# Small lunar research rover

## Who needs it and why
- University groups who study how wheels behave in loose soil, and how several rovers work as a team.
- They need a small four-wheeled lunar rover for indoor test beds, which one person can carry, run and repair.

## Volume
- 6 rovers a year.

## Goals
- Drive at 0.21 m/s on the flat.
- Climb 20° of loose, dry soil with its payload, and turn on the spot on a floor with a friction of 1.
- Carry 0.5 kg of experiments on top.
- Work for 2 hours between charges at an average of 20 W.
- Let a user change the battery by hand, without tools.
- Let a bystander cut the power to the wheels by hand, with no software in between.

## Limits
- Size: at most 460 × 280 × 270 mm (length, width, height).
- Mass: at most 2.6 kg without payload.
- At least 60 mm clear between the ground and anything but the wheels.

## Loads and surroundings
- A 50 N knock from the front on whatever holds the camera.
- A hand leaning on the middle of the top with 100 N.
- A wheel that jams at full drive.
- Rooms up to 25 °C, with fine grit thrown up by the wheels.

## Must work with
- The groups' depth camera: 90 × 25 × 25 mm, 3.5 W, two M3 threads 45 mm apart behind, USB-C in one end. The middle of its view must meet the ground 250 to 450 mm ahead of it.
- Their card-sized computer: 85 × 56 mm, 10 W, holes on 58 × 49 mm.
- Laptop supplies of 18 to 24 V, 2 A, with a 5.5 × 2.5 mm plug.

The designer's answer:

## What the wheels must pull

I size the drives at the limits of the brief: 2.6 kg plus 0.5 kg is 30.4 N.

- **Slope.** The climb takes 30.4 × sin 20° = 10.4 N. I take soil drag as a quarter of the load on the ground, 7.1 N. If two wheels do all the work, each needs 17.5 × 0.084 / 2 = 0.74 N m at a rolling radius of 84 mm.
- **Turn on the spot.** With the weight shared evenly, a wheel slips at 7.6 × 0.084 = 0.64 N m. On two wheels, the sideways grip reaches 30.4 / 2 = 15 N each.
- **Hand on top.** 130 N may stand on two wheels, 65 N each.

## Four fixed corners

| Choice | Taken | Rejected | Why |
|---|---|---|---|
| Steering | Skid | Four steered wheels | Four more servos of 82 g bring 2.3 kg to 2.63 kg, over the limit before any bracket |
| Drive | Smart servo | Gearmotor with encoder, driver and bearings | The servo has all of these in one case with tapped holes |
| Drive's place | On legs under the body | Inside the body | Inside, the whole belly would lie 84 − 14.25 − 5 = 65 mm up. Legs leave 103 mm in the middle |
| Hub | At the wheel's outer face | At its inner face | The inner face gives 270 mm width and puts the wheel's middle 16.5 mm outside the servo |

There is no suspension, so a wheel can lift on rough ground. That is why I let two wheels carry the slope.

The servo is a 353:1 unit with 3.8 N m at stall. I count on a fifth of that for continuous work, 0.76 N m, and limit its current to 1.3 A, which gives 2.3 N m. It runs at 24 rpm, or 0.21 m/s.

## A wheel wrapped round its drive

The rim reaches back over the servo, so the wheel's middle lies 5.5 mm inside the outer face of the case, close to the output bearing. Overall width is 245 mm.

The wheel is 168 mm over 21 grousers, each 10 mm high. Twelve 5 × 5 mm spokes fork to the rim's inner edge, which would otherwise overhang them by 24 mm. In a jam each spoke sees 2,300 / 72 / 12 × 54.5 = 145 N mm, or 7 MPa.

An aluminium cap spreads the load of four M2 × 16 screws on the plastic hub. The horn's thread is only 2 mm deep, and the screws use 1.7 mm of it.

## Legs that brace against the wall

Each servo hangs from a leg with two tapering webs, 51.5 mm tall. A ledge under the body takes the upward load. The webs press high on the wall, so 65 N up and 15 N sideways at the ground put about 60 N on each lower M3 screw. Inside the body, bulkheads tie opposite legs together.

## One fixed view of the ground

The camera sits 189 mm up. The brief's 250 to 450 mm window allows 23° to 37° of tilt, so a fixed 29° serves and needs no hinge. The view meets the ground at 189 / tan 29° = 341 mm. The housing's front edge is level with the front grousers, so it adds no length.

A neck stands in a bracket on the front wall. On the upper edge of the face, the 50 N knock puts 50 × 85.6 / 9 / 2 = 240 N on each neck screw. The hood's floor is 7 mm thick where it works as a beam. I estimate 27 MPa at the hood's lip, with the face moving 3.5 mm.

## Battery through the side

An 11.1 V, 5 Ah pack gives 55.5 / 20 = 2.8 hours. Loading from above would mean four lid screws and a tray to remove, so the pack slides in crosswise on a sled, behind a hatch with a quarter-turn latch. A foam pad presses pack and sled against the hatch, so the sled needs no catch.

## Heat, grit and the stop

- Four 36 mm openings in the lid let warm air out. With 15 K of rise in the body and a 3.3 K/W heat sink under a fan, the processor runs at 25 + 15 + 10 × 3.3 = 73 °C.
- The camera has a finned heat sink in a slotted hood, for an estimated rise of 25 K.
- The openings also let grit in, so every opening in the lid has a steel mesh with 0.25 mm gaps glued under it, and a slit foam plug closes the port to the neck round the camera's cable. With 0.16 mm wire the mesh leaves (0.25 / 0.41)² = 37% of each opening free. That slows the air, so the body's 15 K has to be measured with it on.
- The stop button lies in series with the gate drive of the motor rail's switch.

## Making six sets a year

No piece earns a mould at this volume.

| Pieces | Material | Process | What it asks |
|---|---|---|---|
| Tub, lid, hatch, latch, sled | PA12 | Powder printing | No supports, but room for shrinkage: the lid's screw seats are slots |
| Wheels, legs, bracket, head shell, faceplate | PETG | Filament printing | A flat face on the bed, steep roofs over openings |
| Hub caps | Aluminium 6061-T6 | Turning | Round form, drilled holes |
| Camera heat sink | Aluminium 6061-T6 | Milling | Straight fins |
| Tray | Aluminium 5052-H32, 3 mm | Laser cutting | A flat outline |
| Pad, cushions, port plug | Foam | Laser cutting | One constant section |
| Two boards | FR4 | Etched and soldered | Keyed plugs |

The tub is 275 mm long over its rim, more than our filament printer's bed takes. Servos, camera, computer, battery, fan, mesh, switches and connectors are bought.

## Wires

Each servo lead loops under the floor, then passes a split grommet and a tie. The 12 mm hole lets the plug through before the grommet goes on. The camera's cable runs down the hollow neck and through a 17 × 9.5 mm port, which passes its 16 × 8 mm USB-A grip.

## Assembly and service

1. Set the inserts, then glue in the foam, battery socket and antenna.
2. Screw each servo to its leg and the legs to the tub. Secure the leads.
3. Fit the power board, rear controls, bracket and head.
4. Slide in the battery and close the hatch.
5. Fit the tray with its boards, then the fan and plugs. Press the foam plug into its port round the camera's cable, and fit the lid with its mesh glued in.
6. Put on the wheels.

A servo comes out with its leg, once its wheel is off. The electronics lie directly under the lid, but the fan and the stop button's contact block must come off before the power board can.

## Against the brief

| Target | Verdict |
|---|---|
| 6 a year | Met: no moulds needed |
| 460 × 280 × 270 mm | Met: 414 × 245 × 238 mm |
| 2.6 kg | Estimated 2.3 kg; to be weighed |
| 60 mm clearance | Met: 69.7 mm under the servos |
| 0.21 m/s | Met at 24 rpm |
| 20° slope | Not shown: 0.74 of 0.76 N m leaves 3% on a guessed soil drag. Drag and grip to be tested; more drag needs a stronger servo |
| Turn on the spot | Met: 0.64 N m with even load, 15.2 × 0.084 = 1.28 N m on two wheels, of 2.3 N m |
| 0.5 kg payload, 100 N hand | 3,000 N mm on a 60 mm strip of lid gives 34 MPa at its rib; to be tested. A hand on one corner loads that wheel and leg beyond the 65 N I size for; both must be worked out for it before release. The lid still needs fixings for the payload |
| 2 hours at 20 W | Met: 2.8 hours from a full, new pack |
| Battery without tools | Met: latch, sled and plug all work by hand |
| Stop without software | Met: the button's own contact breaks the gate drive |
| 50 N knock | To be tested, and the 27 MPa compared with printed PETG's strength across its layers; the face gives visibly |
| Jammed wheel | 7 MPa in the spokes; short hub threads to be tested |
| 25 °C room | To be tested |
| Grit | To be tested: dust finer than 0.25 mm passes the lid's mesh, and neither body nor servos are sealed |
| Camera and its view | Met: 341 mm, on M3 screws 45 mm apart; its 25 K rise to be tested |
| Computer | Met: mounts on its own holes, 58 × 49 mm; cooling its 10 W hangs on the body's 15 K |
| Laptop supply | Charger takes 18 to 24 V; to be tested |

One more weak spot: the drives have no brake. With the power off, only gear friction holds a parked rover on a slope. Pressed in mid-climb, the stop button could let it roll back onto someone's hand. Before release, each unpowered servo must be shown to hold 10.4 × 0.084 / 2 = 0.44 N m, the slope's pull on two wheels; until then, and for good if one slips, the rover may go on a slope only with a safety line, held without slack from above. Its 3 mm cord isn't in the model yet and must be added; it is to loop through the windows in the webs of the two uphill legs, which share the 10.4 N. Whether the groups can work with a lasting line must be asked; their answer isn't in yet. Four brakes would have to share the 2.6 − 2.3 = 0.3 kg left, and the wheels have no room for them.

design.py (build123d, millimetres) builds the pieces and their assembly, and ends with product, the parts list, where each made piece names the folder of its shop programs. Its other words: bodies: what moves as one, the first standing still; joins: how the copies of a body hold; joints: a tree, each at 0 in the pose drawn; after: joints that move first; holds_by: the pair that keeps a setting, or hand, or load; flexible: thin and springy; stops: copies that meet at the end of a range; followers: pushed along until they touch; rolls: how it runs on the floor; cables: drawn only; order: each copy with the way it comes from, and how far; show: about six seconds of the product at work; comes_out: pulls right out; along: threaded on before the wire is fixed; in_place: wound, tied or threaded where it sits; carries: the load of its use; yearly: how many are made in a year; spec: the ratings, loads, sizes and flows of such a product; turn: leaves its place by turning; drives: what moves each axis; tools: tool points with their payload. Part 1 of 3:

FILE: design.py
"""Four-wheeled, skid-steered lunar research rover. The front is -y, +x is the rover's left."""

import math

from build123d import *


PLAY = 0.3  # a side, between printed pieces
M2_CLEAR, CASE_CLEAR, M3_CLEAR = 2.4, 3, 3.4
M3_SUNK = 6.72  # head of an ISO 10642 M3
M2_INSERT, M3_INSERT, M6_INSERT = (3, 4), (4, 5), (7, 10)  # heat-set inserts: diameter, length
INSERT_HOLE_DEPTH = 7
BOSS_D = 9
LEAD_IN = 0.4

# Wheels
AXLE_Y, AXLE_Z = 123, 84
RIM_R, RIM_T, RIM_W = 74, 2, 29
GROUSERS, GROUSER_H, GROUSER_T, GROUSER_CORNER = 21, 10, 2, 3
SPOKES, SPOKE_W, SPOKE_T, SPOKE_BLEND = 12, 5, 5, 1.5
BRACE_FROM, BRACE_KNEE, BRACE_T = 44, (62, 12.5), 2  # each spoke forks to the rim's inner edge
HUB_D, HUB_L, HUB_BORE = 35, 7, 8.3
HUB_SCREW_L, HUB_SCREW_REACH = 16, 1.7  # the servo's horn takes 2 of thread at most
CAP_D, CAP_T, CAP_BORE, CAP_HOLE = 20, HUB_SCREW_L - HUB_SCREW_REACH - HUB_L, 6, 2.2
CAP_SPIGOT, SPIGOT_LEAD = (8, 2), 0.3
WHEEL_TURN = 180 + 8 * 360 / GROUSERS

# Smart servo in the 430 case: horn with 8 x M2, 2 deep, on a 16 circle, of which 4 are used; in each side 4 x M2.5 on 24 x 12
SERVO_L, SERVO_W, SERVO_DEPTH, SERVO_NOSE = 46.5, 28.5, 34, 11.25
SERVO_X = 104  # the case's outer face
HORN_D, HORN_T, HORN_GAP, HORN_PCD, HORN_PILOT = 20.5, 2, 0.1, 16, (8, 2)
SERVO_HOLES = [(along, deep) for along in (4, 28) for deep in (11, 23)]  # from the axle, from the outer face
HORN_HOLES = 8
SERVO_THREAD, SERVO_DRILLED, NOSE_HOLE = (2.5, 3), 4, (2.1, 3)  # diameter, depth
SERVO_SOCKET = (18, 9)  # on the back: from the axle, from the middle
CASE_SCREWS = [(along, side * 11) for along in (-7.5, 31.5) for side in (-1, 1)]
LAMP = (9, 4, 2.5)
WHEEL_X = SERVO_X + HORN_T + HUB_L  # the wheel's outer face

# Tub and lid
TUB_W, TUB_L, TUB_H, TUB_R, TUB_Z = 124, 271, 53, 12, 103
WALL, FLOOR = 4, 5
FLANGE, FLANGE_H = 2, 3
LIP_H, LIP_LONG, LIP_SHORT, LIP_END_PLAY = 2.5, 220, 76, 0.4  # locates the lid
SEAM_Z = TUB_Z + TUB_H
LID_W, LID_L, LID_H = TUB_W + 2 * FLANGE, TUB_L + 2 * FLANGE, 28
SCALLOP_R, SCALLOP_BLEND, EAR_T = 17.5, 1.5, 3
LID_SCREWS = (111, 258)
EAR_SLOT_W, EAR_SLOT_TRAVEL = 3.6, 1  # ISO 273 coarse; lid and tub may shrink 0.8 apart from corner to corner
VENT_D, VENT_STEP, VENTS, FAN_HOLES = 36, (38.5, 1), (78, 194), 32  # seats for 40 mm fans
SLOT, SLOTS = (3, 23), (64, 92)
RIB_T, RIB_H, RIB_PITCH = 3, 4, 68
MESH, MESH_R = (39, 0.32), 3  # under each vent with its fan holes, and under each slot: side, thickness

# Legs, from the side wall and the servo's top
LEG_Y, LEG_Z = AXLE_Y - 16, AXLE_Z + SERVO_W / 2
FOOT_T, FOOT_W, LEDGE = TUB_Z - LEG_Z, 35, 8
FOOT_SEAT = (6.5, 0.5)  # under each screw's head, so that its tip stops short of the thread's end
WEB_T, WEB_PITCH, WEB_H, WEB_W = 6, 36, 51.5, 30
WEB_CREST, WEB_KNEE = 4, 18
WINDOW = [(8.5, 11), (25, 11), (8.5, 32.5)]
BACK_T, BACK_H = 4, 32
LEG_SCREWS, LEG_SCREW_Z = (18, 14), 19
KEY_W, KEY_T = 4, 1.2
TOE_L, TOE_LIP, TOE_FROM = 6, 2, 11
LEG_PAD, BRACKET_PAD = (4, 32, 26), (33, 4, 11)  # inside the tub
BULKHEADS, BULKHEAD_H = (-LEG_Y - 12, -LEG_Y + 12, LEG_Y + 12), 22
KEEL_PITCH, KEEL_H = 44, 9

# Servo leads: a grommet in the floor at each leg, and a tie on the bulkhead beside it
LEAD_X, GROMMET_SEAT = {-1: 34, 1: 45}, 18  # front and rear
TIE_Y, TIE_Z, TIE_WINDOW = BULKHEADS[-1] - WALL / 2, 124, (11, 3.5)

# Head bracket, from the front wall
BRACKET_Z = 132.5  # the top of its shelf
BRACKET_T, BRACKET_UP, BRACKET_DOWN, SHELF_T = 3, 18, 24.5, 7.5
CHEEK_T, CHEEK_RUN = 3, 16
BRACKET_SCREWS = (22, -19)  # apart, above the shelf
BACK_SCREWS, BACK_SUNK = (30, 11), 0.2  # likewise; sunk, behind the neck
NECK_SCREWS = (27.5, -9)  # apart, from the neck's back; they go up through the shelf
PORT, PORT_Z, PORT_RIM = (17, 9.5), 10, 1.5  # passes the 16 x 8 grip of a USB-A plug
PORT_PLUG_L, PORT_PLUG_SQUEEZE, PORT_PLUG_BORE, PORT_PLUG_SLIT = 10, 0.5, 4.2, 0.2  # foam; the squeeze, a side, closes it on the camera's 4 mm cable

# Head, from the foot of the neck's back
HEAD_Y = -TUB_L / 2 - BRACKET_T
NECK_W, NECK_L, NECK_H = 38, 23, 41
HEAD_W, SHOULDER_Z, CROWN_Z = 107, 93.5, 105.5
CROWN_FOOT, CROWN_W, HEAD_EDGE = 63, 56, 1.5
HEAD_WALL, HEAD_TILT = 2.4, 29
CAMERA_AT = (0, -53, 56.5)
FACE_H, FACE_SHOULDER, FACE_T = 64, 19, 2.4
FACE_SCREWS = [(side * 49.5, up) for up in (15, -28) for side in (-1, 1)]
FACE_SPARES = [(side * 25, 28) for side in (-1, 1)]
FACE_BOSS_D = 7
CHANNEL_L = 20.5  # cable way in the neck
LOUVRE_W, LOUVRE_PITCH = 4, 6.5
OUTLETS = [(13, 67.5), (5, 90.5)]  # rows in the back: how many, how high
OUTLET_L = 19
INLETS, INLET_L, INLET_AT = 4, 24, (32.5, -16)  # in the underside, on each side of the neck
BEAM_T, BEAM_END, BEAM_RAMP = 7, -14, 40  # the sloping floor is a beam from the neck to the side walls: thickness, where it ends, the angle of that end
THROAT_BLEND = 8  # between the level and the sloping underside
POST_D, POST_FLOOR, POST_BORE = 10, 6, 6.4
PLUG_WAY = (14, 30, 1.2)  # in each side wall, for the camera's plug: width, length, depth
FACE = Plane(CAMERA_AT, x_dir=(1, 0, 0), z_dir=(0, -math.cos(math.radians(HEAD_TILT)), -math.sin(math.radians(HEAD_TILT))))

# Depth camera, 90 x 25 x 25, with 2 x M3 at 45 behind and its USB-C socket in one end
CAMERA, CAMERA_NOSE, CAMERA_RIM, CAMERA_SCREWS = (90, 25, 25), (83, 19), 1.5, 45
GLASS_T = 1
OPTICS = [(-32.5, 11, 11), (-11, 20, 14), (17.5, 11, 11), (32.5, 11, 11)]  # imager, projector, imager, colour: place, width, height
USB_C, USB_C_DEEP = (8.4, 2.6, 6.5), 15  # the socket, and how far behind the front it lies
USB_C_GRIP, USB_C_TAIL = (12, 16, 6.5), 12  # low angled plug, and how far its cable leaves from the socket

# The camera's heat sink
# At the full 3.5 W: case and fins (0.022 m2) 3.8 K/W, the hood's walls and 740 mm2 of draught 4.5 K/W, the front beside them 55 K/W. That is 25 K over the room.
SINK, SINK_DROP = (85, 40, 3), 4  # its base, and how far that lies below the camera's middle
FIN_T, FIN_H, FIN_PITCH, POST_GAP = 1.5, 12, 6.5, 11
FINS = sorted(i * (CAMERA_SCREWS / 2 + j * ((POST_GAP + FIN_T) / 2 + k * FIN_PITCH)) for i in (-1, 1) for j in (-1, 1) for k in range(3))

# Battery hatch in the right wall, with its turn latch
HATCH, HATCH_Z, HATCH_LAP, HATCH_FLANGE = (66, 43), 127.5, 2, 1.5
HATCH_R, REBATE_R = 2.5, 1
OPENING = (HATCH[0] - 2 * HATCH_LAP, HATCH[1] - 2 * HATCH_LAP)
NAIL_GROOVE, NAIL_Z, DIMPLE, DIMPLE_AT = (20, 8, 1.2), -2, (2.5, 1), (9, 14.5)
TONGUE_W, TONGUE_T, TONGUE_DOWN, TONGUE_UP, TONGUE_GAP = 54, 2, 2.8, 4, 0.2  # hooks behind the sill
SILL_BEVEL, HEEL_BEVEL, TONGUE_GROOVE, HATCH_TILT = 1, 1.1, (4.5, 3), 45  # room for it to tilt out
LATCH_AT, LATCH_TURN = (-17, 10.5), 90
LEVER_W, LEVER_L, LEVER_T, LEVER_HEAD = 10, 29, 5, 11
# 50 N on the lever against a stop is 1.45 N m: 24 MPa on the square's four flats, and 21 MPa of shear at its root.
JOURNAL_D, JOURNAL_FIT, SQUARE, SQUARE_L, SQUARE_FIT = 9, 0.2, 7, 7, 0.15
LATCH_SCREW_L, LATCH_SCREW_SEAT = 20, (4.2, 2.2)
CAM_D, CAM_W, CAM_T, CAM_UP, CAM_GAP, CAM_RAMP = 16, 8, 5.5, 12, 0.2, (3, 1.2)
CAM_HUB, CAM_BOSS = (14, 9), (8, 13)  # round the square and round the insert: diameter, depth
SHUT_STOP, OPEN_STOP = (7, 5), (5, 4.5)  # lugs on the lintel and on the hatch
NOTCH_ANGLE, PLUNGER_GAP, PLUNGER_BOSS, PLUNGER_AXIS = 80, 0.1, (11, 9.5), 4  # 7 N in the notch hold 120 N mm, 4 N at the lever's tip

# Battery, 96 x 47 x 34, on a sled in its tunnel. The pad presses both against the hatch with about 11 N
BATTERY, BOOT, BOOT_AT = (96, 47, 34), (10, 5, 1.5), (-12, 25)
PACK_ROOM = (2, 2, 3)  # for a pack that is oversize or has swollen
PAD, PAD_SQUEEZE = (12, 12, 6), 1.5
CUSHION, CUSHION_RAMP, CUSHION_FROM = (40, 10, 4.5), (12, 1), -20  # soft foam on roof and sides takes that room up, with about 3 N each; its ramp's length and tip
SLED_FLOOR, SLED_SIDE, SLED_LIP, SLED_END, SLED_NOSE = 1.5, (1.5, 6), (1.5, 8), (2.5, 14), (6, 2.5)  # walls: thickness, height
SLED_W, SLED_END_W = BATTERY[1] + PACK_ROOM[1] + 2 * SLED_SIDE[0], 34  # the narrow end leaves a finger room at the plug
GRIP_T, GRIP_BEAD, GRIP_FROM = 2.5, 5, 4
TUNNEL_FROM, TUNNEL_T, TUNNEL_ROOF, TUNNEL_PLAY, TUNNEL_LEAD = -35, 3, 2, 0.5, 1
TUNNEL_W, TUNNEL_H = SLED_W + 2 * TUNNEL_PLAY, SLED_FLOOR + BATTERY[2] + PACK_ROOM[2]
KERB_H, KERB_FLARE = 2.5, (10, 5)
BATTERY_X, BATTERY_Y, BATTERY_Z = TUB_W / 2 - WALL - PAD[2] + PAD_SQUEEZE - BATTERY[0] / 2, (TUNNEL_W - OPENING[0]) / 2, TUB_Z + FLOOR + SLED_FLOOR
XT30, XT30_NOSE, XT30_GRIP, XT30_PITCH = (10.2, 5.2, 14), (8.8, 3.8, 6), 10, 5
XT30_POLES = [(XT30_PITCH / 2, 0), (-XT30_PITCH / 2, 0)]  # plus at the square side, minus at the bevelled one, in plug and socket alike
XT30_AT = (-38, 29, HATCH_Z)  # the socket faces the hatch, with room for a finger above and below the plug
HOLDER_WALL, HOLDER_SLOT, HOLDER_FIT = 2.5, 3, 0.15

# Tray, with the computer (M2.5 on 58 x 49) and the controller board
TRAY_W, TRAY_FRONT, TRAY_REAR, TRAY_T, TRAY_Z, TRAY_R = 102, -71, 34, 3, 149, 4
TRAY_EARS = (115, 16)
TRAY_SCREWS = [(-53, -63), (53, -63), (6, 29), (34, 29)]
STANDOFF_D, STANDOFF_L = 4.2, 6
DECK_Z = TRAY_Z + STANDOFF_L
BOARD_T, BOARD_R = 1.6, 3
COMPUTER, COMPUTER_AT, COMPUTER_HOLES, COMPUTER_END = (85, 56), (-20, -9), (58, 49), 3.5
HEADER_AT, HEADER_PITCH, HEADER_PIN, HEADER_BASE = (0, 24.5), 2.54, 0.64, 2.5
HEADER_ROWS, HEADER_PLUG, HEADER_KEY = 20, 10, 20  # that pin is pulled, and its way in the plug is stopped
USB_A, USB_A_GRIP, USB_A_AT = (12, 4.5, 9), (16, 8, 22), (54.5, -1, 5.8)
COAX_AT = (-28, 12)
USB_INLET, USB_INLET_X = (9, 3.2, 7.5), -21.3  # the computer's USB-C power socket
SUPPLY_GRIP, SUPPLY_TAIL = (20, 7, 8), 14
CONTROLLER, CONTROLLER_AT, CONTROLLER_HOLES, CONTROLLER_HOLE_D = (36, 60), (31, -6), (28, 52), 2.7
STANDOFFS = [(x + i * w / 2, y + j * l / 2) for (x, y), (w, l) in ((COMPUTER_AT, COMPUTER_HOLES[::-1]), (CONTROLLER_AT, CONTROLLER_HOLES)) for i in (-1, 1) for j in (-1, 1)]

# The computer's cooling
# The fan drives 2 m/s through 0.012 m2 of fins: 3.3 K/W with the adhesive. At 10 W the processor runs at 73 C, in a tub whose air is 15 K over a room of 25 C.
COOLER, COOLER_BASE, COOLER_FINS = (44, 34, 15), 2, (9, 1.2, 4.1)  # fins: how many, thickness, pitch
FAN_AT, FAN_WALL, FAN_WALL_FROM = (COMPUTER_AT[0], 31, 164), 6, 139
FAN_WALL_W, FAN_WALL_TOP, FAN_SHOULDER = 40, 32, 10  # the posts beside the duct take a driver's 40 N at 13 MPa
FAN_PEG, FAN_PILOT, FAN_SCREW, FAN_NOTCH = (2.8, 3), 2.3, (2.9, 16), 1

# Power board on the floor of the rear bay
POWER, POWER_AT, POWER_HOLES, POWER_HOLE_D = (80, 78), (0, 76, 112), (63, 69), 3.2

# JST wire-to-board plugs: pitch, length beyond the end pins, width, height, the plug's rise above it
SERIES = {"PH": (2, 3.9, 4.5, 6, 2), "EH": (2.5, 5, 4.4, 6, 2.5), "XH": (2.5, 4.9, 5.8, 7, 3), "VH": (3.96, 4.2, 8.5, 9.4, 6)}
POSTS = {"PH": (0.5, 0.75), "EH": (0.64, 0.95), "XH": (0.64, 0.95), "VH": (1.14, 1.7)}  # square post, its hole in the board
SHROUD, SHROUD_FLOOR, TAIL_L, PLUG_GRIP = 0.6, 1.5, 3.2, 0.04
PLUGS = {  # no two uses on one board share a plug
    "Servo": ("EH", 3), "Power": ("VH", 2), "Switch": ("VH", 3), "Panel": ("XH", 2), "Charger": ("XH", 3),
    "Feed": ("XH", 4), "Link": ("XH", 5), "Serial": ("XH", 3), "Fan": ("PH", 2),
}
SOCKETS = {  # reference: board, kind, x, y, turn
    "J1": ("power", "Power", -29.5, 4, -90),  # battery
    "J2": ("power", "Charger", 7.5, 28.2, 180),  # charge socket
    "J3": ("power", "Switch", -6, 26, 0),  # main switch
    "J4": ("power", "Feed", 21, -17.5, -90),  # 5 V to the computer
    "J5": ("power", "Panel", 31, 18, 0),  # stop button
    "J6": ("power", "Servo", 36, -24, 90),  # front left
    "J7": ("power", "Servo", -36, -24, 90),  # front right
    "J8": ("power", "Servo", -36, -11, 90),  # rear right
    "J9": ("power", "Servo", 36, -11, 90),  # rear left
    "J10": ("power", "Link", 35, 4.5, 90),
    "J11": ("controller", "Link", 0, 25, 0),
    "J12": ("controller", "Serial", -13, 12, 90),
    "J14": ("power", "Fan", -19.5, -17, 0),
}

# Rear wall and antenna
PANEL, PANEL_T, PANEL_Z = (86, 24), 2, 141
ROCKER_X, CHARGE_X, STOP_X = -29, -3, 27
BARREL_HOLE, STOP_HOLE = 12.4, 16.4
ANTENNA, ANTENNA_AT = (40, 12, 0.5), (62, 143)

# Main switch, as sold
ROCKER_L = 21  # rim length, in front of the panel
ROCKER_W = 15  # rim width
ROCKER_RIM = 2  # rim thickness
ROCKER_CUT_L = 19.2  # cut-out length
ROCKER_CUT_W = 13  # cut-out width
ROCKER_PANEL_MIN = 0.8  # thinnest panel
ROCKER_PANEL_MAX = 2.5  # thickest panel
ROCKER_DEPTH = 12.5  # body depth behind the panel's front, without the tabs
ROCKER_TILT = 10  # tilt of the rocker to either side
ROCKER_TAB_W = 4.8  # width of the push-on tabs
ROCKER_TAB_L = 7.5  # length of the tabs
ROCKER_TABS = [[0, 0], [7, 0]]  # tabs' places, x and y

# Stop button, as sold
STOP_D = 16  # threaded body in the hole
STOP_THREAD_L = 9.5  # its length behind the panel's front
STOP_COLLAR = 20  # collar diameter
STOP_COLLAR_H = 5  # collar height
STOP_STEM = 13.1  # stem diameter
STOP_HEAD = 30  # mushroom head diameter
STOP_HEAD_H = 14  # head height
STOP_RISE = 27  # head's top above the panel
STOP_TRAVEL = 4  # travel to the latch
STOP_NUT = 20  # fixing ring diameter
STOP_NUT_H = 4  # fixing ring height
STOP_DEEP = 28  # depth behind the panel's front, without the tabs
STOP_BLOCK = (17.3, 17.8)  # contact block
STOP_TAB = (2.8, 0.5, 6)  # solder tab: width, thickness, length
STOP_TABS = [[-4.4, -6.7], [4.4, -6.7]]  # tabs' places, x and y

# Fan, as sold
FAN_S = 30  # side of the square frame
FAN_T = 10  # depth of the frame
FAN_P = 24  # pitch of the four screw holes
FAN_HOLE = 3.2  # screw hole
FAN_BORE = 27.6  # air duct's inner diameter
FAN_HUB = 16  # rotor hub's diameter
FAN_BLADES = 7  # blades
FAN_ARMS = 3  # struts that hold the motor
FAN_ARM = 1.8  # depth of the struts
FAN_WIRE = 1  # lead's outer diameter

# Ball plunger, as sold
PLUNGER_D = 6  # thread, M
PLUNGER_L = 14  # body length, without the ball
PLUNGER_BALL = 3.5  # ball diameter
PLUNGER_S = 1  # stroke; the ball stands out as far
PLUNGER_SLOT = (1, 1.2)  # screwdriver slot: width, depth

# Charge socket, as sold
CHARGE_PIN = 2.45  # centre pin
CHARGE_MOUTH = 6.3  # opening for the plug
CHARGE_FLANGE = 13.8  # flange diameter
CHARGE_FLANGE_H = 2  # flange height
CHARGE_NECK = 12  # major diameter of the neck's thread
CHARGE_FLATS = 11  # across the neck's two flats
CHARGE_LEN = 14  # neck length behind the panel's front
CHARGE_DEEP = 10  # depth that the plug enters
CHARGE_PANEL = 2
CHARGE_NUT = 14  # nut, across flats
CHARGE_NUT_H = 4.3  # nut height
CHARGE_TAGS = [[0, 0], [0, -4], [0, 4]]  # solder tags, as [x, y]: centre pin, sleeve, switch
CHARGE_TAG = [2.2, 0.4, 4.5]  # tag: width, thickness, length

# Split grommet, as sold. A lead's plug, 10.5 across, goes through the bare hole; the grommet is then put round the wires
GROMMET_HOLE = 12  # hole in the panel
GROMMET_T = 3  # panel thickness
GROMMET_BORE = 5  # bore, for the cable
GROMMET_OD = 16  # flange diameter
GROMMET_F = 2  # flange thickness, each side
GROMMET_SLIT = 0.2  # the cut through one side

# Cable tie, as sold
TIE_BUNDLE = 6  # diameter of the bundle that it is drawn round
TIE_W = 2.5  # strap width
TIE_T = 1  # strap thickness
TIE_HEAD_L = 5  # head length, along the strap
TIE_HEAD_W = 4.7  # width across the head
TIE_HEAD_H = 3.6  # head height, outward from the bundle

UP = (Align.CENTER, Align.CENTER, Align.MIN)
DOWN = (Align.CENTER, Align.CENTER, Align.MAX)
CORNERS = {"front left": (1, -1), "front right": (-1, -1), "rear right": (-1, 1), "rear left": (1, 1)}
GROMMETS = [(i * LEAD_X[j], j * LEG_Y) for i, j in CORNERS.values()]
TIES = [Plane((i * LEAD_X[j], j * TIE_Y, TIE_Z), x_dir=(-i, 0, 0), z_dir=(0, j, 0)).location for i, j in CORNERS.values()]


def grid(size):
    return [(i * size[0] / 2, j * size[1] / 2) for i, j in CORNERS.values()]


def facing(at, way, x=None):
    """A place whose z points that way."""
    return Plane(at, x_dir=x, z_dir=way).location


def drill(d, depth, mouth=LEAD_IN):
    """A hole down from z = 0 with a lead-in at its mouth, as a solid to take away."""
    with BuildPart() as hole:
        with BuildSketch(Plane.XZ):
            Polygon((0, -depth), (d / 2, -depth), (d / 2, -mouth), (d / 2 + mouth, 0), (0, 0), align=None)
        revolve(axis=Axis.Z)
    return hole.part


# Wheel and leg


def make_wheel():
    """The outer face lies on z = 0."""
    bore, tip = RIM_R - RIM_T, RIM_R + GROUSER_H
    with BuildPart() as grouser:
        with BuildSketch(Plane.XZ) as blade:
            Polygon((bore + 1, -RIM_W), (tip, -RIM_W), (tip, 0), (bore + 1, 0), align=None)
            fillet(blade.vertices().group_by(Axis.X)[-1], GROUSER_CORNER)
        extrude(amount=GROUSER_T / 2, both=True)
    knee_r, knee_z = BRACE_KNEE
    with BuildPart() as spoke:
        with BuildSketch(Plane.XZ):
            with BuildLine():
                Polyline((BRACE_FROM, -SPOKE_T), (HUB_D / 2 - 1, -SPOKE_T), (HUB_D / 2 - 1, 0), (bore + 1, 0), (bore + 1, -RIM_W), (bore - 1, -RIM_W))
                ThreePointArc((bore - 1, -RIM_W), (knee_r, -knee_z), (BRACE_FROM, -SPOKE_T))
            make_face()
            with BuildLine():  # the window under the brace, whose roof is nowhere flatter than 45 degrees
                under = Vector(knee_r, -knee_z) + Vector(1, 1).normalized() * BRACE_T
                Polyline(under, (under.X + under.Y + SPOKE_T, -SPOKE_T), (RIM_R, -SPOKE_T), (RIM_R, -RIM_W), (bore - 1 + BRACE_T, -RIM_W))
                TangentArc(under, (bore - 1 + BRACE_T, -RIM_W), tangent=(1, -1))
            make_face(mode=Mode.SUBTRACT)
        extrude(amount=SPOKE_W / 2, both=True)
    with BuildPart() as wheel:
        with BuildSketch():
            Circle(RIM_R)
            Circle(bore, mode=Mode.SUBTRACT)
        extrude(amount=-RIM_W)
        with BuildSketch() as star:  # hub and spokes, blended into each other and into the rim
            Circle(bore)
            Circle(HUB_D / 2, mode=Mode.SUBTRACT)
            with PolarLocations(RIM_R / 2, SPOKES):
                Rectangle(RIM_R, SPOKE_W, mode=Mode.SUBTRACT)
            windows = [window.fillet_2d(SPOKE_BLEND, window.vertices()) for window in star.faces()]
            Circle(RIM_R)
            add(windows, mode=Mode.SUBTRACT)
        extrude(amount=-SPOKE_T)
        Cylinder(HORN_D / 2, HUB_L, align=DOWN)
        with PolarLocations(0, SPOKES):
            add(spoke.part)
        with PolarLocations(0, GROUSERS):
            add(grouser.part)
        with Locations(Location(), facing((0, 0, -HUB_L), (0, 0, -1))):
            add(drill(HUB_BORE, HUB_L / 2), mode=Mode.SUBTRACT)
        with PolarLocations(HORN_PCD / 2, 4):
            Hole(M2_CLEAR / 2)
    return wheel.part


def make_hub_cap():
    """Spreads the screws' load on the printed hub, which lies under z = 0."""
    with BuildPart() as cap:
        Cylinder(CAP_D / 2, CAP_T, align=UP)
        Cylinder(CAP_SPIGOT[0] / 2, CAP_SPIGOT[1], align=DOWN)
        chamfer(cap.edges().filter_by(GeomType.CIRCLE).group_by(Axis.Z)[-1], LEAD_IN)
        chamfer(cap.edges().filter_by(GeomType.CIRCLE).group_by(Axis.Z)[0], SPIGOT_LEAD)
        Hole(CAP_BORE / 2)
        with PolarLocations(HORN_PCD / 2, 4):
            Hole(CAP_HOLE / 2)
    return cap.part


def leg_screw_places():
    return [(y, LEG_SCREW_Z + z) for y, z in grid(LEG_SCREWS)]


def foot_screw_places():
    return [(SERVO_X - deep - TUB_W / 2, AXLE_Y - along - LEG_Y) for along, deep in SERVO_HOLES]


def make_leg():
    """For the rear left and front right wheels: the wall lies on x = 0, the servo under z = 0, its nose toward +y."""
    length = WEB_PITCH + WEB_T
    with BuildPart() as leg:
        with Locations(((FOOT_W - LEDGE) / 2, 0, 0)):
            Box(FOOT_W + LEDGE, length, FOOT_T, align=UP)
        for side in (-1, 1):
            with BuildSketch(Plane.XZ.offset(side * WEB_PITCH / 2)) as web:
                Polygon((0, 0), (WEB_W, 0), (WEB_W, WEB_KNEE), (WEB_CREST, WEB_H), (0, WEB_H), align=None)
                Polygon(*WINDOW, align=None, mode=Mode.SUBTRACT)
                fillet(web.vertices().filter_by_position(Axis.X, 1, WEB_W + 1).filter_by_position(Axis.Y, 1, WEB_H + 1), 1)
            extrude(amount=WEB_T / 2, both=True)
        with Locations((BACK_T / 2, 0, 0)):
            Box(BACK_T, WEB_PITCH, BACK_H, align=UP)
        with BuildSketch():  # key, which runs in a groove of the wall
            Polygon((-KEY_T, LEAD_IN - KEY_W / 2), (0, -KEY_W / 2), (0, KEY_W / 2), (-KEY_T, KEY_W / 2 - LEAD_IN), align=None)
        extrude(amount=BACK_H)
        with BuildSketch(Plane.YZ.offset(TOE_FROM)):  # toe over the servo's nose
            y = length / 2
            Polygon((y, 0), (y + TOE_L, 0), (y + TOE_L, TOE_LIP), (y + TOE_L - 1.5, TOE_LIP), (y, WINDOW[0][1]), align=None)
        extrude(amount=WEB_W - TOE_FROM)
        with Locations(*[(x, y, FOOT_T) for x, y in foot_screw_places()]):
            Cylinder(FOOT_SEAT[0] / 2, FOOT_SEAT[1], align=UP)
            Cylinder(CASE_CLEAR / 2, 2 * FOOT_T, mode=Mode.SUBTRACT)
        with Locations(*[facing((BACK_T, y, z), (1, 0, 0)) for y, z in leg_screw_places()]):
            Cylinder(M3_CLEAR / 2, BACK_T, align=DOWN, mode=Mode.SUBTRACT)
    return leg.part


def make_mirrored_leg():
    """For the front left and rear right wheels."""
    with BuildPart() as leg:
        add(make_leg())
        mirror(about=Plane.XZ, mode=Mode.REPLACE)
    return leg.part


# Body


def tub_insert_places():
    """Mouths of the tub's insert holes by use, in the rover's frame."""
    return {
        "leg": [facing((i * TUB_W / 2, j * LEG_Y + y, LEG_Z + z), (i, 0, 0)) for i, j in CORNERS.values() for y, z in leg_screw_places()],
        "bracket": [facing((i * apart / 2, -TUB_L / 2, BRACKET_Z + z), (0, -1, 0)) for apart, z in (BRACKET_SCREWS, BACK_SCREWS) for i in (-1, 1)],
        "lid": [Location((x, y, SEAM_Z)) for x, y in grid(LID_SCREWS)],
        "tray": [Location((x, y, TRAY_Z)) for x, y in TRAY_SCREWS],
        "board": [Location(Vector(POWER_AT) + Vector(x, y)) for x, y in grid(POWER_HOLES)],
    }


def make_tub():
    """The underside lies on z = 0."""
    inner_w, inner_l = TUB_W - 2 * WALL, TUB_L - 2 * WALL
    with BuildPart() as tub:
        with BuildSketch():
            RectangleRounded(TUB_W, TUB_L, TUB_R)
        extrude(amount=TUB_H)
        chamfer(tub.edges().group_by(Axis.Z)[0], 0.6)
        with BuildSketch(Plane.XY.offset(TUB_H)):
            RectangleRounded(LID_W, LID_L, TUB_R + FLANGE)
        flange = extrude(amount=-FLANGE_H, mode=Mode.PRIVATE)
        add(flange.chamfer(0.6, None, flange.edges().group_by(Axis.Z)[-1]))
        with BuildSketch(Plane.XY.offset(TUB_H)):
            Rectangle(TUB_W - 2 * (WALL - FLANGE + PLAY), LIP_LONG)
            Rectangle(LIP_SHORT, TUB_L - 2 * (WALL - FLANGE + LIP_END_PLAY))
        extrude(amount=LIP_H)
        chamfer(tub.edges().group_by(Axis.Z)[-1], 0.6)
        with BuildSketch(Plane.XY.offset(FLOOR)):  # the room, less a pillar in each corner
            RectangleRounded(inner_w, inner_l, TUB_R - WALL)
            with Locations(*grid(LID_SCREWS)):
                Circle(BOSS_D / 2, mode=Mode.SUBTRACT)
        extrude(amount=TUB_H, mode=Mode.SUBTRACT)

        # Pads behind the legs and the bracket, and bulkheads that tie each pair of legs together
        with Locations(*[(x, y, FLOOR) for x, y in grid((inner_w - LEG_PAD[0], 2 * LEG_Y))]):
            Box(*LEG_PAD, align=UP)
        with Locations((0, (BRACKET_PAD[1] - inner_l) / 2, FLOOR)):
            Box(*BRACKET_PAD, align=UP)
        with Locations(*[(0, y, FLOOR) for y in BULKHEADS]):
            Box(inner_w, WALL, BULKHEAD_H, align=UP)
        with Locations(*[Pos(0, 0, -TUB_Z) * place for place in TIES]):  # each tie goes through a window, round a half-round bar
            Box(*TIE_WINDOW, WALL, align=UP, mode=Mode.SUBTRACT)
            Cylinder(TIE_BUNDLE / 2, TIE_WINDOW[1], 180, rotation=(90, 0, 0), align=(Align.CENTER, Align.MIN, Align.CENTER))
        with Locations((0, BULKHEADS[0], FLOOR)), GridLocations(KEEL_PITCH, 0, 2, 1):  # keels, from the front legs to the tunnel
            Box(WALL, BATTERY_Y - TUNNEL_W / 2 - BULKHEADS[0], KEEL_H, align=(Align.CENTER, Align.MIN, Align.MIN))

        # Battery tunnel. Its front wall runs out to the opening, and a flared kerb leads to its rear wall
        ahead, behind = BATTERY_Y - TUNNEL_W / 2, BATTERY_Y + TUNNEL_W / 2
        with Locations((TUNNEL_FROM, BATTERY_Y, FLOOR)):
            Box(inner_w / 2 - TUNNEL_FROM, TUNNEL_W + 2 * TUNNEL_T, TUNNEL_H + TUNNEL_ROOF, align=(Align.MIN, Align.CENTER, Align.MIN))
        with Locations((-inner_w / 2, ahead, FLOOR)):
            Box(inner_w / 2 + TUNNEL_FROM, TUNNEL_T, TUNNEL_H + TUNNEL_ROOF, align=(Align.MIN, Align.MAX, Align.MIN))
        with BuildSketch(Plane.XY.offset(FLOOR)):
            mouth, (run, flare) = TONGUE_GROOVE[0] - inner_w / 2, KERB_FLARE
            Polygon((mouth, behind + flare), (mouth + run, behind), (TUNNEL_FROM, behind), (TUNNEL_FROM, behind + flare + TUNNEL_T), (mouth, behind + flare + TUNNEL_T), align=None)
        extrude(amount=KERB_H)

        # Sleeve for the battery's socket, slotted behind for its leads, and above it the fan's wall with two pegs
        x, y, z = XT30_AT
        with Locations((TUNNEL_FROM, behind, FLOOR)):
            Box(x + XT30[2] + HOLDER_WALL - TUNNEL_FROM, y + XT30[0] / 2 + HOLDER_WALL - behind, z + XT30[1] / 2 + HOLDER_WALL - TUB_Z - FLOOR, align=Align.MIN)
        with Locations(facing((x, y, z - TUB_Z), (-1, 0, 0), (0, 1, 0))):
            Box(XT30[0] + 2 * HOLDER_FIT, XT30[1] + 2 * HOLDER_FIT, XT30[2], align=DOWN, mode=Mode.SUBTRACT)
            with Locations((HOLDER_WALL, 0)):
                Box(XT30[0] + HOLDER_WALL, HOLDER_SLOT, XT30[2] + HOLDER_WALL, align=DOWN, mode=Mode.SUBTRACT)
        fan = Plane(Vector(FAN_AT) - Vector(0, 0, TUB_Z), x_dir=(-1, 0, 0), z_dir=(0, 1, 0))
        with BuildSketch(fan):
            foot = FAN_WALL_FROM - FAN_AT[2]
            half = [(FAN_S / 2, foot), (FAN_WALL_W / 2, foot + FAN_SHOULDER), (FAN_WALL_W / 2, FAN_S / 2 - FAN_SHOULDER), (FAN_WALL_TOP / 2, FAN_S / 2)]
            Polygon(*half, *[(-x, y) for x, y in reversed(half)], align=None)
            Circle(FAN_BORE / 2, mode=Mode.SUBTRACT)
            with Locations((0, FAN_P / 2)), GridLocations(FAN_P, 0, 2, 1):
                Circle(FAN_PILOT / 2, mode=Mode.SUBTRACT)
        extrude(amount=-FAN_WALL)
        with Locations((TUNNEL_FROM, behind, FAN_WALL_FROM - TUB_Z)):
            Box(FAN_AT[0] + FAN_WALL_W / 2 - TUNNEL_FROM, FAN_AT[1] - behind, FLOOR + TUNNEL_H + TUNNEL_ROOF + TUB_Z - FAN_WALL_FROM, align=Align.MIN)
        with Locations(fan), Locations((0, -FAN_P / 2)), GridLocations(FAN_P, 0, 2, 1):
            Cone(FAN_PEG[0] / 2, FAN_PEG[0] / 2 - PLAY, FAN_PEG[1], align=UP)
        with BuildSketch(Plane.XZ.offset(-BATTERY_Y)):
            roof = FLOOR + TUNNEL_H
            Polygon((TUNNEL_FROM, FLOOR), (inner_w / 2, FLOOR), (inner_w / 2, roof), (TUNNEL_FROM + TUNNEL_LEAD, roof), (TUNNEL_FROM, roof + TUNNEL_LEAD), align=None)
        extrude(amount=TUNNEL_W / 2, both=True, mode=Mode.SUBTRACT)

        # Posts of tray and power board
        with Locations(*[(x, y, FLOOR) for x, y in TRAY_SCREWS]):
            Cylinder(BOSS_D / 2, TRAY_Z - TUB_Z - FLOOR, align=UP)
        with Locations(*[(math.copysign(inner_w / 2, x), y, FLOOR) for x, y in TRAY_SCREWS[:2]]):
            Box(WALL, BOSS_D / 2, TRAY_Z - TUB_Z - FLOOR, align=UP)
        with Locations(*[(POWER_AT[0] + x, POWER_AT[1] + y, FLOOR) for x, y in grid(POWER_HOLES)]):
            Cylinder(BOSS_D / 2, POWER_AT[2] - TUB_Z - FLOOR, align=UP)

        # Front wall: the cable port, whose rim locates the bracket, and bosses for the bracket's upper screws
        front = Plane((0, -TUB_L / 2, BRACKET_Z - TUB_Z), x_dir=(1, 0, 0), z_dir=(0, -1, 0))
        with BuildSketch(front):
            with Locations((0, PORT_Z)):
                RectangleRounded(PORT[0] + 2 * PORT_RIM, PORT[1] + 2 * PORT_RIM, 2 + PORT_RIM)
        extrude(amount=BRACKET_T - 1)
        with BuildSketch(front):
            with Locations((0, PORT_Z)):
                RectangleRounded(*PORT, 2)
        extrude(amount=WALL, both=True, mode=Mode.SUBTRACT)
        with Locations(front), Locations((0, BACK_SCREWS[1])), GridLocations(BACK_SCREWS[0], 0, 2, 1):
            Cylinder(BOSS_D / 2, WALL + BRACKET_PAD[1], align=DOWN)

        # Right wall: the hatch's opening and rebate
        right = Plane((-TUB_W / 2, 0, HATCH_Z - TUB_Z), x_dir=(0, -1, 0), z_dir=(-1, 0, 0))
        with BuildSketch(right):
            RectangleRounded(*HATCH, REBATE_R)
        extrude(amount=-HATCH_FLANGE, mode=Mode.SUBTRACT)
        with BuildSketch(right):
            Rectangle(*OPENING)
        extrude(amount=-WALL, mode=Mode.SUBTRACT)
        with BuildSketch(Plane.XZ):  # groove for the hatch's tongue
            x, (wide, deep) = -inner_w / 2, TONGUE_GROOVE
            Polygon((x, FLOOR - deep), (x + wide - LEAD_IN, FLOOR - deep), (x + wide - LEAD_IN, FLOOR - LEAD_IN), (x + wide, FLOOR), (x - SILL_BEVEL, FLOOR), (x, FLOOR - SILL_BEVEL), align=None)
        extrude(amount=TONGUE_W / 2 + 2 * PLAY, both=True, mode=Mode.SUBTRACT)
        with Locations(right), Locations((LATCH_AT[0] + CAM_W / 2, OPENING[1] / 2 + PLAY, -WALL)):  # stops the latch at shut
            Box(*SHUT_STOP, CAM_GAP + CAM_T, align=(Align.MIN, Align.MIN, Align.MAX))

        # Rear wall: a thinner panel for switch, stop button and charge socket
        rear = Plane((0, TUB_L / 2 - PANEL_T, PANEL_Z - TUB_Z), x_dir=(1, 0, 0), z_dir=(0, -1, 0))
        with BuildSketch(rear):
            RectangleRounded(*PANEL, 3)
        extrude(amount=WALL - PANEL_T, mode=Mode.SUBTRACT)
        with BuildSketch(rear):
            with Locations((ROCKER_X, 0)):
                Rectangle(ROCKER_CUT_L + 0.2, ROCKER_CUT_W + 0.2)
            with Locations((STOP_X, 0)):
                Circle(STOP_HOLE / 2)
            with Locations((CHARGE_X, 0)):
                Circle(BARREL_HOLE / 2)
            with Locations((CHARGE_X, 0)), GridLocations(0, CHARGE_FLATS + PLAY + 2, 1, 2):  # flats, against turning
                Rectangle(BARREL_HOLE, 2, mode=Mode.SUBTRACT)
        extrude(amount=-PANEL_T, mode=Mode.SUBTRACT)

        # Grooves for the legs' keys, grommet holes and insert holes
        with Locations(*grid((TUB_W, 2 * LEG_Y))):
            Box(2 * (KEY_T + PLAY), KEY_W + 2 * PLAY, BACK_H - FOOT_T + 1, align=UP, mode=Mode.SUBTRACT)
        with Locations(*GROMMETS):
            Cylinder(GROMMET_HOLE / 2, FLOOR, align=UP, mode=Mode.SUBTRACT)
            with Locations((0, 0, GROMMET_T)):
                Cylinder(GROMMET_SEAT / 2, FLOOR - GROMMET_T, align=UP, mode=Mode.SUBTRACT)
        with Locations(*[Pos(0, 0, -TUB_Z) * place for places in tub_insert_places().values() for place in places]):
            add(drill(M3_INSERT[0], INSERT_HOLE_DEPTH - 0.4, 0.3), mode=Mode.SUBTRACT)
    return tub.part


def make_lid():
    """The seam lies on z = 0."""
    corners = grid((LID_W, LID_L))
    with BuildPart() as lid:
        with BuildSketch() as outline:
            Rectangle(LID_W, LID_L)
            with Locations(*corners):
                Circle(SCALLOP_R, mode=Mode.SUBTRACT)
            fillet(outline.vertices(), SCALLOP_BLEND)
        extrude(amount=LID_H)
        chamfer(lid.edges().group_by(Axis.Z)[-1], 0.5)
        with BuildSketch():  # ears in the scalloped corners
            RectangleRounded(LID_W, LID_L, TUB_R + FLANGE)
        extrude(amount=EAR_T)
        chamfer(lid.faces().sort_by(Axis.Z)[0].outer_wire().edges(), 0.6)
        with BuildSketch():
            Rectangle(LID_W - 2 * WALL, LID_L - 2 * WALL)
            with Locations(*corners):
                Circle(SCALLOP_R + WALL, mode=Mode.SUBTRACT)
        extrude(amount=LID_H - WALL, mode=Mode.SUBTRACT)
        with Locations((0, 0, LID_H - WALL)):  # ribs
            Box(RIB_T, LID_L - 2 * WALL, RIB_H, align=DOWN)
            with GridLocations(0, RIB_PITCH, 1, 3):
                Box(LID_W - 2 * WALL, RIB_T, RIB_H, align=DOWN)
        with Locations(*[(x, y, LID_H) for x, y in grid(VENTS)]):
            CounterBoreHole(VENT_D / 2, VENT_STEP[0] / 2, VENT_STEP[1], WALL)
            with GridLocations(FAN_HOLES, FAN_HOLES, 2, 2):
                CounterSinkHole(M3_CLEAR / 2, 2.7, WALL, 90)
        with BuildSketch(Plane.XY.offset(LID_H)):
            with Locations(*grid(SLOTS)):
                Rectangle(*SLOT)
        extrude(amount=-WALL, mode=Mode.SUBTRACT)
        with BuildSketch():  # countersunk slots that point to the middle: the heads seat, and centre the lid, however it has shrunk
            with Locations(*[Location((x, y, 0), math.degrees(math.atan2(y, x))) for x, y in grid(LID_SCREWS)]):
                SlotCenterToCenter(EAR_SLOT_TRAVEL, EAR_SLOT_W)
        extrude(amount=EAR_T, mode=Mode.SUBTRACT)
        ears = lid.faces().filter_by(Plane.XY).filter_by_position(Axis.Z, EAR_T - PLAY, EAR_T + PLAY)
        chamfer([edge for ear in ears for slot in ear.inner_wires() for edge in slot.edges()], (M3_SUNK - EAR_SLOT_W) / 2)
    return lid.part


def plunger_place():
    """The detent's nose, in the hatch's frame."""
    return facing((LATCH_AT[0] + CAM_D / 2 + PLUNGER_GAP, LATCH_AT[1], -WALL - PLUNGER_AXIS), (-1, 0, 0), (0, 1, 0))


def make_hatch():
    """The outside lies on z = 0; +x is the rover's front."""
    with BuildPart() as hatch:
        with BuildSketch():
            RectangleRounded(HATCH[0] - 2 * PLAY, HATCH[1] - 2 * PLAY, HATCH_R)
        extrude(amount=-HATCH_FLANGE)
        with BuildSketch():
            RectangleRounded(OPENING[0] - 2 * PLAY, OPENING[1] - 2 * PLAY, 1)
        extrude(amount=-WALL)
        chamfer(hatch.edges().group_by(Axis.Z)[0] + hatch.edges().group_by(Axis.Z)[-1], LEAD_IN)
        with BuildSketch(Plane.YZ):  # heel, on which it tilts
            y = PLAY - HATCH[1] / 2
            Polygon((y, 0), (y, -HEEL_BEVEL), (y + HEEL_BEVEL, 0), align=None)
        extrude(amount=HATCH[0] / 2, both=True, mode=Mode.SUBTRACT)
        with BuildSketch(Plane.YZ):
            Polygon((NAIL_Z, 0), (NAIL_Z, -NAIL_GROOVE[2]), (NAIL_Z + NAIL_GROOVE[1], 0), align=None)
        extrude(amount=NAIL_GROOVE[0] / 2, both=True, mode=Mode.SUBTRACT)
        with Locations(DIMPLE_AT):
            Hole(DIMPLE[0] / 2, DIMPLE[1])
        with BuildSketch(Plane.YZ):  # tongue
            y, face = PLAY - OPENING[1] / 2, -WALL - TONGUE_GAP
            tip, back = y - TONGUE_DOWN, face - TONGUE_T
            Polygon((y + TONGUE_UP, LEAD_IN - WALL), (y, LEAD_IN - WALL), (y, face), (tip + LEAD_IN, face), (tip, face - LEAD_IN), (tip, back), (y + TONGUE_UP - TONGUE_T, back), align=None)
        extrude(amount=TONGUE_W / 2, both=True)
        with Locations((*LATCH_AT, -WALL)):  # the detent's boss, and the lug that stops the latch at open
            with Locations((CAM_D / 2 + PLUNGER_GAP + PLAY, 0)):
                Box(PLUNGER_L - PLAY, *PLUNGER_BOSS, align=(Align.MIN, Align.CENTER, Align.MAX))
            with Locations((-CAM_D / 2, -CAM_W / 2)):
                Box(*OPEN_STOP, CAM_GAP + CAM_T, align=Align.MAX)
        with Locations(plunger_place()):
            Cylinder(PLUNGER_D / 2 + JOURNAL_FIT, PLUNGER_L, align=DOWN, mode=Mode.SUBTRACT)
            with Locations(facing((0, 0, -PLUNGER_L), (0, 0, -1))):
                add(drill(M6_INSERT[0], M6_INSERT[1] + 1, 0.3), mode=Mode.SUBTRACT)
        with Locations(LATCH_AT):
            Hole(JOURNAL_D / 2 + JOURNAL_FIT)
    return hatch.part


def latch_square(fit=0.0):
    """The section that drives the cam: four flats on the journal."""
    with BuildSketch() as square:
        Circle(JOURNAL_D / 2 + fit)
        Rectangle(SQUARE + 2 * fit, SQUARE + 2 * fit, mode=Mode.INTERSECT)
    return square.sketch


def make_latch_lever():
    """Its collar bears on the hatch at z = 0."""
    shoulder = WALL + CAM_GAP
    with BuildPart() as lever:
        with BuildSketch(Plane.XY.offset(PLAY)):
            Circle(LEVER_HEAD / 2)
            with Locations((0, -LEVER_L / 2)):
                Rectangle(LEVER_W, LEVER_L)
        extrude(amount=LEVER_T - PLAY)
        chamfer(lever.edges().group_by(Axis.Z)[-1], 0.5)
        Cylinder(LEVER_HEAD / 2, PLAY, align=UP)
        Cylinder(JOURNAL_D / 2, shoulder, align=DOWN)
        extrude(Plane.XY.offset(-shoulder) * latch_square(), amount=-SQUARE_L)
        chamfer(lever.edges().group_by(Axis.Z)[0], 0.3)
        with Locations((0, 0, LEVER_T)):
            CounterBoreHole(M2_CLEAR / 2, LATCH_SCREW_SEAT[0] / 2, LATCH_SCREW_SEAT[1])
    return lever.part

def make_latch_cam():
    """Its arm lies behind the lintel; the detent's ball drops into one notch at shut and into the other at open."""
    half = math.radians(NOTCH_ANGLE / 2)
    root = CAM_D / 2 + PLUNGER_GAP - PLUNGER_S + PLUNGER_BALL / 2 * (1 - 1 / math.sin(half))
    with BuildPart() as cam:
        with BuildSketch():
            Circle(CAM_D / 2)
            RectangleRounded(CAM_W, CAM_UP, 1, align=(Align.CENTER, Align.MIN))
        extrude(amount=-CAM_T)
        chamfer(cam.edges().group_by(Axis.Z)[0], LEAD_IN)
        with BuildSketch():
            with Locations(Rot(0, 0, 0), Rot(0, 0, -LATCH_TURN)):
                Polygon((root, 0), (root + 3, -3 * math.tan(half)), (root + 3, 3 * math.tan(half)), align=None)
        extrude(amount=-CAM_T, mode=Mode.SUBTRACT)
        with BuildSketch(Plane.XZ.offset(-CAM_UP)):  # ramp, which draws the hatch home
            Polygon((CAM_W / 2 - CAM_RAMP[0], 0), (CAM_W / 2, -CAM_RAMP[1]), (CAM_W / 2, 0), align=None)
        extrude(amount=CAM_UP - CAM_D / 2, mode=Mode.SUBTRACT)
        with Locations((0, 0, -CAM_T)):
            for d, depth in (CAM_HUB, CAM_BOSS):
                Cylinder(d / 2, depth - CAM_T, align=DOWN)
        extrude(latch_square(SQUARE_FIT), amount=-SQUARE_L, mode=Mode.SUBTRACT)
        chamfer(cam.faces().sort_by(Axis.Z)[-1].inner_wires()[0].edges(), 0.3)
        Hole(M2_CLEAR / 2)
        with Locations(facing((0, 0, -CAM_BOSS[1]), (0, 0, -1))):
            add(drill(*M2_INSERT, 0.3), mode=Mode.SUBTRACT)
    return cam.part


def make_battery_sled():
    """The pack stands on z = 0 and is drawn out by the grip at -x, which bears on the hatch."""
    near, far = -BATTERY[0] / 2, BATTERY[0] / 2 + PACK_ROOM[0]
    tail, nose, tip = near - SLED_END[0], far + SLED_LIP[0], WALL - TUB_W / 2 - BATTERY_X
    side, (run, taper) = SLED_W / 2, SLED_NOSE
    with BuildPart() as sled:
        with BuildSketch(Plane.XY.offset(-SLED_FLOOR)):
            half = [(nose, side - taper), (nose - run, side), (near - SLED_SIDE[0], side), (tail, SLED_END_W / 2)]
            Polygon(*half, *[(x, -y) for x, y in reversed(half)], align=None)
        extrude(amount=SLED_FLOOR + SLED_SIDE[1])
        chamfer(sled.edges().group_by(Axis.Z)[0].group_by(Axis.X)[-1], SLED_FLOOR)
        with Locations((near, 0)):
            Box(far - near, SLED_W - 2 * SLED_SIDE[0], SLED_SIDE[1], align=(Align.MIN, Align.CENTER, Align.MIN), mode=Mode.SUBTRACT)
            Box(SLED_END[0], SLED_END_W, SLED_END[1], align=(Align.MAX, Align.CENTER, Align.MIN))
        with Locations((far, 0)):
            Box(run, SLED_W, SLED_SIDE[1], align=(Align.CENTER, Align.CENTER, Align.MIN), mode=Mode.SUBTRACT)
            Box(SLED_LIP[0], SLED_W - 2 * taper, SLED_LIP[1], align=(Align.MIN, Align.CENTER, Align.MIN))
        with BuildSketch(Plane.XY.offset(GRIP_FROM)):
            with Locations((tip + GRIP_BEAD / 2, 0)):
                Circle(GRIP_BEAD / 2)
                Rectangle(tail - tip - GRIP_BEAD / 2, GRIP_T, align=(Align.MIN, Align.CENTER))
        extrude(amount=SLED_END[1] - GRIP_FROM)
    return sled.part


# Head


def make_head_bracket():
    """The wall lies on y = 0, the neck stands on z = 0."""
    width, reach = NECK_W + 2 * (PLAY + CHEEK_T), BRACKET_T + NECK_L
    with BuildPart() as bracket:
        with BuildSketch(Plane.YZ):
            Polygon((0, BRACKET_UP), (CHEEK_RUN - reach, BRACKET_UP), (-reach, 0), (-reach, -SHELF_T), (-BRACKET_T, 1.5 - BRACKET_DOWN), (-BRACKET_T, -BRACKET_DOWN), (0, -BRACKET_DOWN), align=None)
        extrude(amount=width / 2, both=True)
        with Locations((0, -BRACKET_T - reach / 2, 0)):
            Box(width - 2 * CHEEK_T, reach, BRACKET_UP, align=UP, mode=Mode.SUBTRACT)
            with Locations((0, 0, -SHELF_T)):
                Box(width - 2 * CHEEK_T, reach, BRACKET_DOWN, align=DOWN, mode=Mode.SUBTRACT)
        with BuildSketch(Plane.XZ):
            with Locations((0, PORT_Z)):
                RectangleRounded(PORT[0] + 2 * (PORT_RIM + PLAY), PORT[1] + 2 * (PORT_RIM + PLAY), 2 + PORT_RIM)
            with Locations((0, BRACKET_SCREWS[1])), GridLocations(BRACKET_SCREWS[0], 0, 2, 1):
                Circle(M3_CLEAR / 2)
        extrude(amount=BRACKET_T, mode=Mode.SUBTRACT)
        with Locations(Plane.XZ.offset(BRACKET_T)), Locations((0, BACK_SCREWS[1])), GridLocations(BACK_SCREWS[0], 0, 2, 1):
            CounterSinkHole(M3_CLEAR / 2, M3_SUNK / 2 + BACK_SUNK, BRACKET_T, 90)
        with Locations((0, NECK_SCREWS[1] - BRACKET_T)), GridLocations(NECK_SCREWS[0], 0, 2, 1):
            Cylinder(M3_CLEAR / 2, SHELF_T, align=DOWN, mode=Mode.SUBTRACT)
    return bracket.part


def stepped_outline(bottom, shoulder, crown, inset=0.0):
    """The head's section: two shoulders and a raised crown."""
    half = [(HEAD_W / 2 - inset, bottom + inset), (HEAD_W / 2 - inset, shoulder - inset), (CROWN_FOOT / 2 - 0.8 * inset, shoulder - inset), (CROWN_W / 2 - 0.8 * inset, crown - inset)]
    with BuildSketch() as outline:
        Polygon(*half, *[(-x, y) for x, y in reversed(half)], align=None)
        if not inset:
            fillet(outline.vertices(), HEAD_EDGE)
    return outline.sketch


def hood(inset=0.0):
    """The head's outside, or with an inset the room in it: a level rear part and a front part square to the face."""
    depth, chin = -2 * CAMERA_AT[1], FACE.from_local_coords((0, inset - FACE_H / 2, 0))
    throat = chin + FACE.z_dir * (NECK_H + inset - chin.Z) / FACE.z_dir.Z
    with BuildPart() as body:
        extrude(Plane.XZ.offset(inset) * stepped_outline(0, SHOULDER_Z, CROWN_Z, inset), amount=depth, dir=(0, -1, 0))
        extrude(FACE.offset(-FACE_T) * stepped_outline(-FACE_H, FACE_SHOULDER, FACE_H / 2, inset), amount=depth, dir=-FACE.z_dir, mode=Mode.INTERSECT)
        with BuildSketch(Plane.YZ) as under:  # the underside slopes up from the chin, and is level behind the throat
            Polygon((chin.Y, 0), (1, 0), (1, throat.Z), (throat.Y, throat.Z), (chin.Y, chin.Z), align=None)
            fillet(under.vertices().group_by(Axis.Y)[-1].sort_by(Axis.X)[0], THROAT_BLEND + inset)
        extrude(amount=HEAD_W, both=True, mode=Mode.SUBTRACT)
        if not inset:
            fillet([edge for side in (0, -1) for edge in body.edges().group_by(Axis.X)[side].filter_by_position(Axis.Z, 0, NECK_H + 1)], HEAD_EDGE)
    return body.part


def neck_insert_places():
    return [facing((i * NECK_SCREWS[0] / 2, NECK_SCREWS[1], 0), (0, 0, -1)) for i in (-1, 1)]


def make_head_shell():
    """Hood and neck in one; it prints on its back, y = 0."""
    outside, depth, seat = hood(), -2 * CAMERA_AT[1], FACE.offset(-CAMERA[2] - SINK[2])
    with BuildPart() as beam:
        with Locations(FACE), Locations((0, BEAM_T - FACE_H / 2)):
            Box(HEAD_W, 2 * BEAM_T, depth, align=(Align.CENTER, Align.MAX, Align.MAX))
        split(bisect_by=Plane((0, BEAM_END, NECK_H + HEAD_WALL)).rotated((-BEAM_RAMP, 0, 0)), keep=Keep.BOTTOM)
    with BuildPart() as inside:  # the room, less the beam and the columns for the faceplate's and the camera's screws
        add(hood(HEAD_WALL))
        add(beam.part, mode=Mode.SUBTRACT)
        with BuildSketch(FACE):
            with Locations(*[tuple(v + math.copysign(FACE_BOSS_D / 2, v) for v in at) for at in FACE_SCREWS + FACE_SPARES]):
                RectangleRounded(2 * FACE_BOSS_D, 2 * FACE_BOSS_D, FACE_BOSS_D / 2)
        extrude(amount=-depth, mode=Mode.SUBTRACT)
        with BuildSketch(seat):
            with GridLocations(CAMERA_SCREWS, 0, 2, 1):
                Circle(POST_D / 2)
        extrude(amount=-depth, mode=Mode.SUBTRACT)
    with BuildPart() as head:
        add(outside)
        Box(NECK_W, NECK_L, NECK_H + 8, align=(Align.CENTER, Align.MAX, Align.MIN))
        chamfer(head.edges().group_by(Axis.Z)[0], LEAD_IN)
        add(inside.part, mode=Mode.SUBTRACT)
        with BuildSketch(Plane.XY.offset(PORT_Z - PORT[1] / 2)):  # gabled cable way, open behind so that the plug can turn into the port
            w = PORT[0] / 2
            Polygon((w, -HEAD_WALL), (-w, -HEAD_WALL), (-w, w - CHANNEL_L), (0, -CHANNEL_L), (w, w - CHANNEL_L), align=None)
        extrude(amount=NECK_H + 4, mode=Mode.SUBTRACT)
        with Locations((0, 0, PORT_Z - PORT[1] / 2)):
            Box(PORT[0], 2 * HEAD_WALL, NECK_H - PORT_Z + PORT[1] / 2, align=UP, mode=Mode.SUBTRACT)
        with Locations(FACE), GridLocations(HEAD_W - 2 * HEAD_WALL, 0, 2, 1):
            Box(2 * PLUG_WAY[2], *PLUG_WAY[:2], align=DOWN, mode=Mode.SUBTRACT)
        with BuildSketch(Plane.XZ):  # air rises from the underside, through the heat sink's fins and out at the back
            for count, z in OUTLETS:
                with Locations((0, z)), GridLocations(LOUVRE_PITCH, 0, count, 1):
                    SlotOverall(OUTLET_L, LOUVRE_W, rotation=90)
        extrude(amount=HEAD_WALL, mode=Mode.SUBTRACT)
        with BuildSketch():
            with Locations((0, INLET_AT[1])), GridLocations(2 * INLET_AT[0], 0, 2, 1), GridLocations(LOUVRE_PITCH, 0, INLETS, 1):
                SlotOverall(INLET_L, LOUVRE_W, rotation=90)
        extrude(amount=NECK_H + BEAM_T, mode=Mode.SUBTRACT)
        with Locations(*neck_insert_places()):
            add(drill(M3_INSERT[0], INSERT_HOLE_DEPTH, 0.3), mode=Mode.SUBTRACT)
        with Locations(FACE.offset(-FACE_T)):
            with Locations(*FACE_SCREWS):
                add(drill(M2_INSERT[0], M2_INSERT[1] + 1, 0.3), mode=Mode.SUBTRACT)
            with Locations(*FACE_SPARES):
                Cylinder(M2_CLEAR / 2, INSERT_HOLE_DEPTH, align=DOWN, mode=Mode.SUBTRACT)
        with Locations(seat), GridLocations(CAMERA_SCREWS, 0, 2, 1):
            Cylinder(M3_CLEAR / 2, POST_FLOOR, align=DOWN, mode=Mode.SUBTRACT)
            with Locations((0, 0, -POST_FLOOR)):
                Cylinder(POST_BORE / 2, depth, align=DOWN, mode=Mode.SUBTRACT)
    return head.part


def make_faceplate():
    """The front lies on z = 0."""
    with BuildPart() as plate:
        extrude(stepped_outline(-FACE_H / 2, FACE_SHOULDER, FACE_H / 2), amount=FACE_T, dir=(0, 0, -1))
        chamfer(plate.edges().group_by(Axis.Z)[-1], LEAD_IN)
        with BuildSketch():
            SlotOverall(CAMERA_NOSE[0] + 2 * PLAY, CAMERA_NOSE[1] + 2 * PLAY)
        extrude(amount=-FACE_T, mode=Mode.SUBTRACT)
        chamfer(plate.faces().sort_by(Axis.Z)[0].inner_wires()[0].edges(), 0.6)
        with Locations(*FACE_SCREWS, *FACE_SPARES):
            Hole(M2_CLEAR / 2)
    return plate.part


def make_camera_heat_sink():
    """The camera's back lies on z = 0, with thermal paste; the head's posts stand in the two wide gaps."""
    with BuildPart() as sink:
        Box(*SINK, align=DOWN)
        with Locations(*[(x, 0, -SINK[2]) for x in FINS]):
            Box(FIN_T, SINK[1], FIN_H, align=DOWN)
        with Locations((0, SINK_DROP)), GridLocations(CAMERA_SCREWS, 0, 2, 1):
            Hole(M3_CLEAR / 2)
    return sink.part


# Tray, boards and foam


def make_tray():
    with BuildPart() as tray:
        with BuildSketch():
            with Locations((0, (TRAY_FRONT + TRAY_REAR) / 2)):
                RectangleRounded(TRAY_W, TRAY_REAR - TRAY_FRONT, TRAY_R)
            with Locations((0, TRAY_FRONT + TRAY_EARS[1] / 2)):
                RectangleRounded(*TRAY_EARS, TRAY_R)
            with Locations((FAN_AT[0], FAN_AT[1] - FAN_WALL - FAN_NOTCH)):
                RectangleRounded(FAN_WALL_W + 2 * FAN_NOTCH, FAN_S, FAN_NOTCH, align=(Align.CENTER, Align.MIN), mode=Mode.SUBTRACT)
        extrude(amount=TRAY_T)
        with Locations(*TRAY_SCREWS):
            Hole(M3_CLEAR / 2)
        with Locations(*STANDOFFS):
            Hole(STANDOFF_D / 2)
    return tray.part


def bare_board(name, size, holes, hole_d):
    with BuildPart() as board:
        with BuildSketch():
            RectangleRounded(*size, BOARD_R)
            with Locations(*grid(holes)):
                Circle(hole_d / 2, mode=Mode.SUBTRACT)
            for on, kind, x, y, turn in SOCKETS.values():
                series, ways = PLUGS[kind]
                if on == name:
                    with Locations(Location((x, y), turn)), GridLocations(SERIES[series][0], 0, ways, 1):
                        Circle(POSTS[series][1] / 2, mode=Mode.SUBTRACT)
        extrude(amount=BOARD_T)
    return board.part


def make_power_board():
    return bare_board("power", POWER, POWER_HOLES, POWER_HOLE_D)


def make_controller_board():
    return bare_board("controller", CONTROLLER, CONTROLLER_HOLES, CONTROLLER_HOLE_D)


def make_battery_pad():
    with BuildPart() as pad:
        with BuildSketch():
            RectangleRounded(PAD[0], PAD[1], 3)
        extrude(amount=PAD[2])
    return pad.part
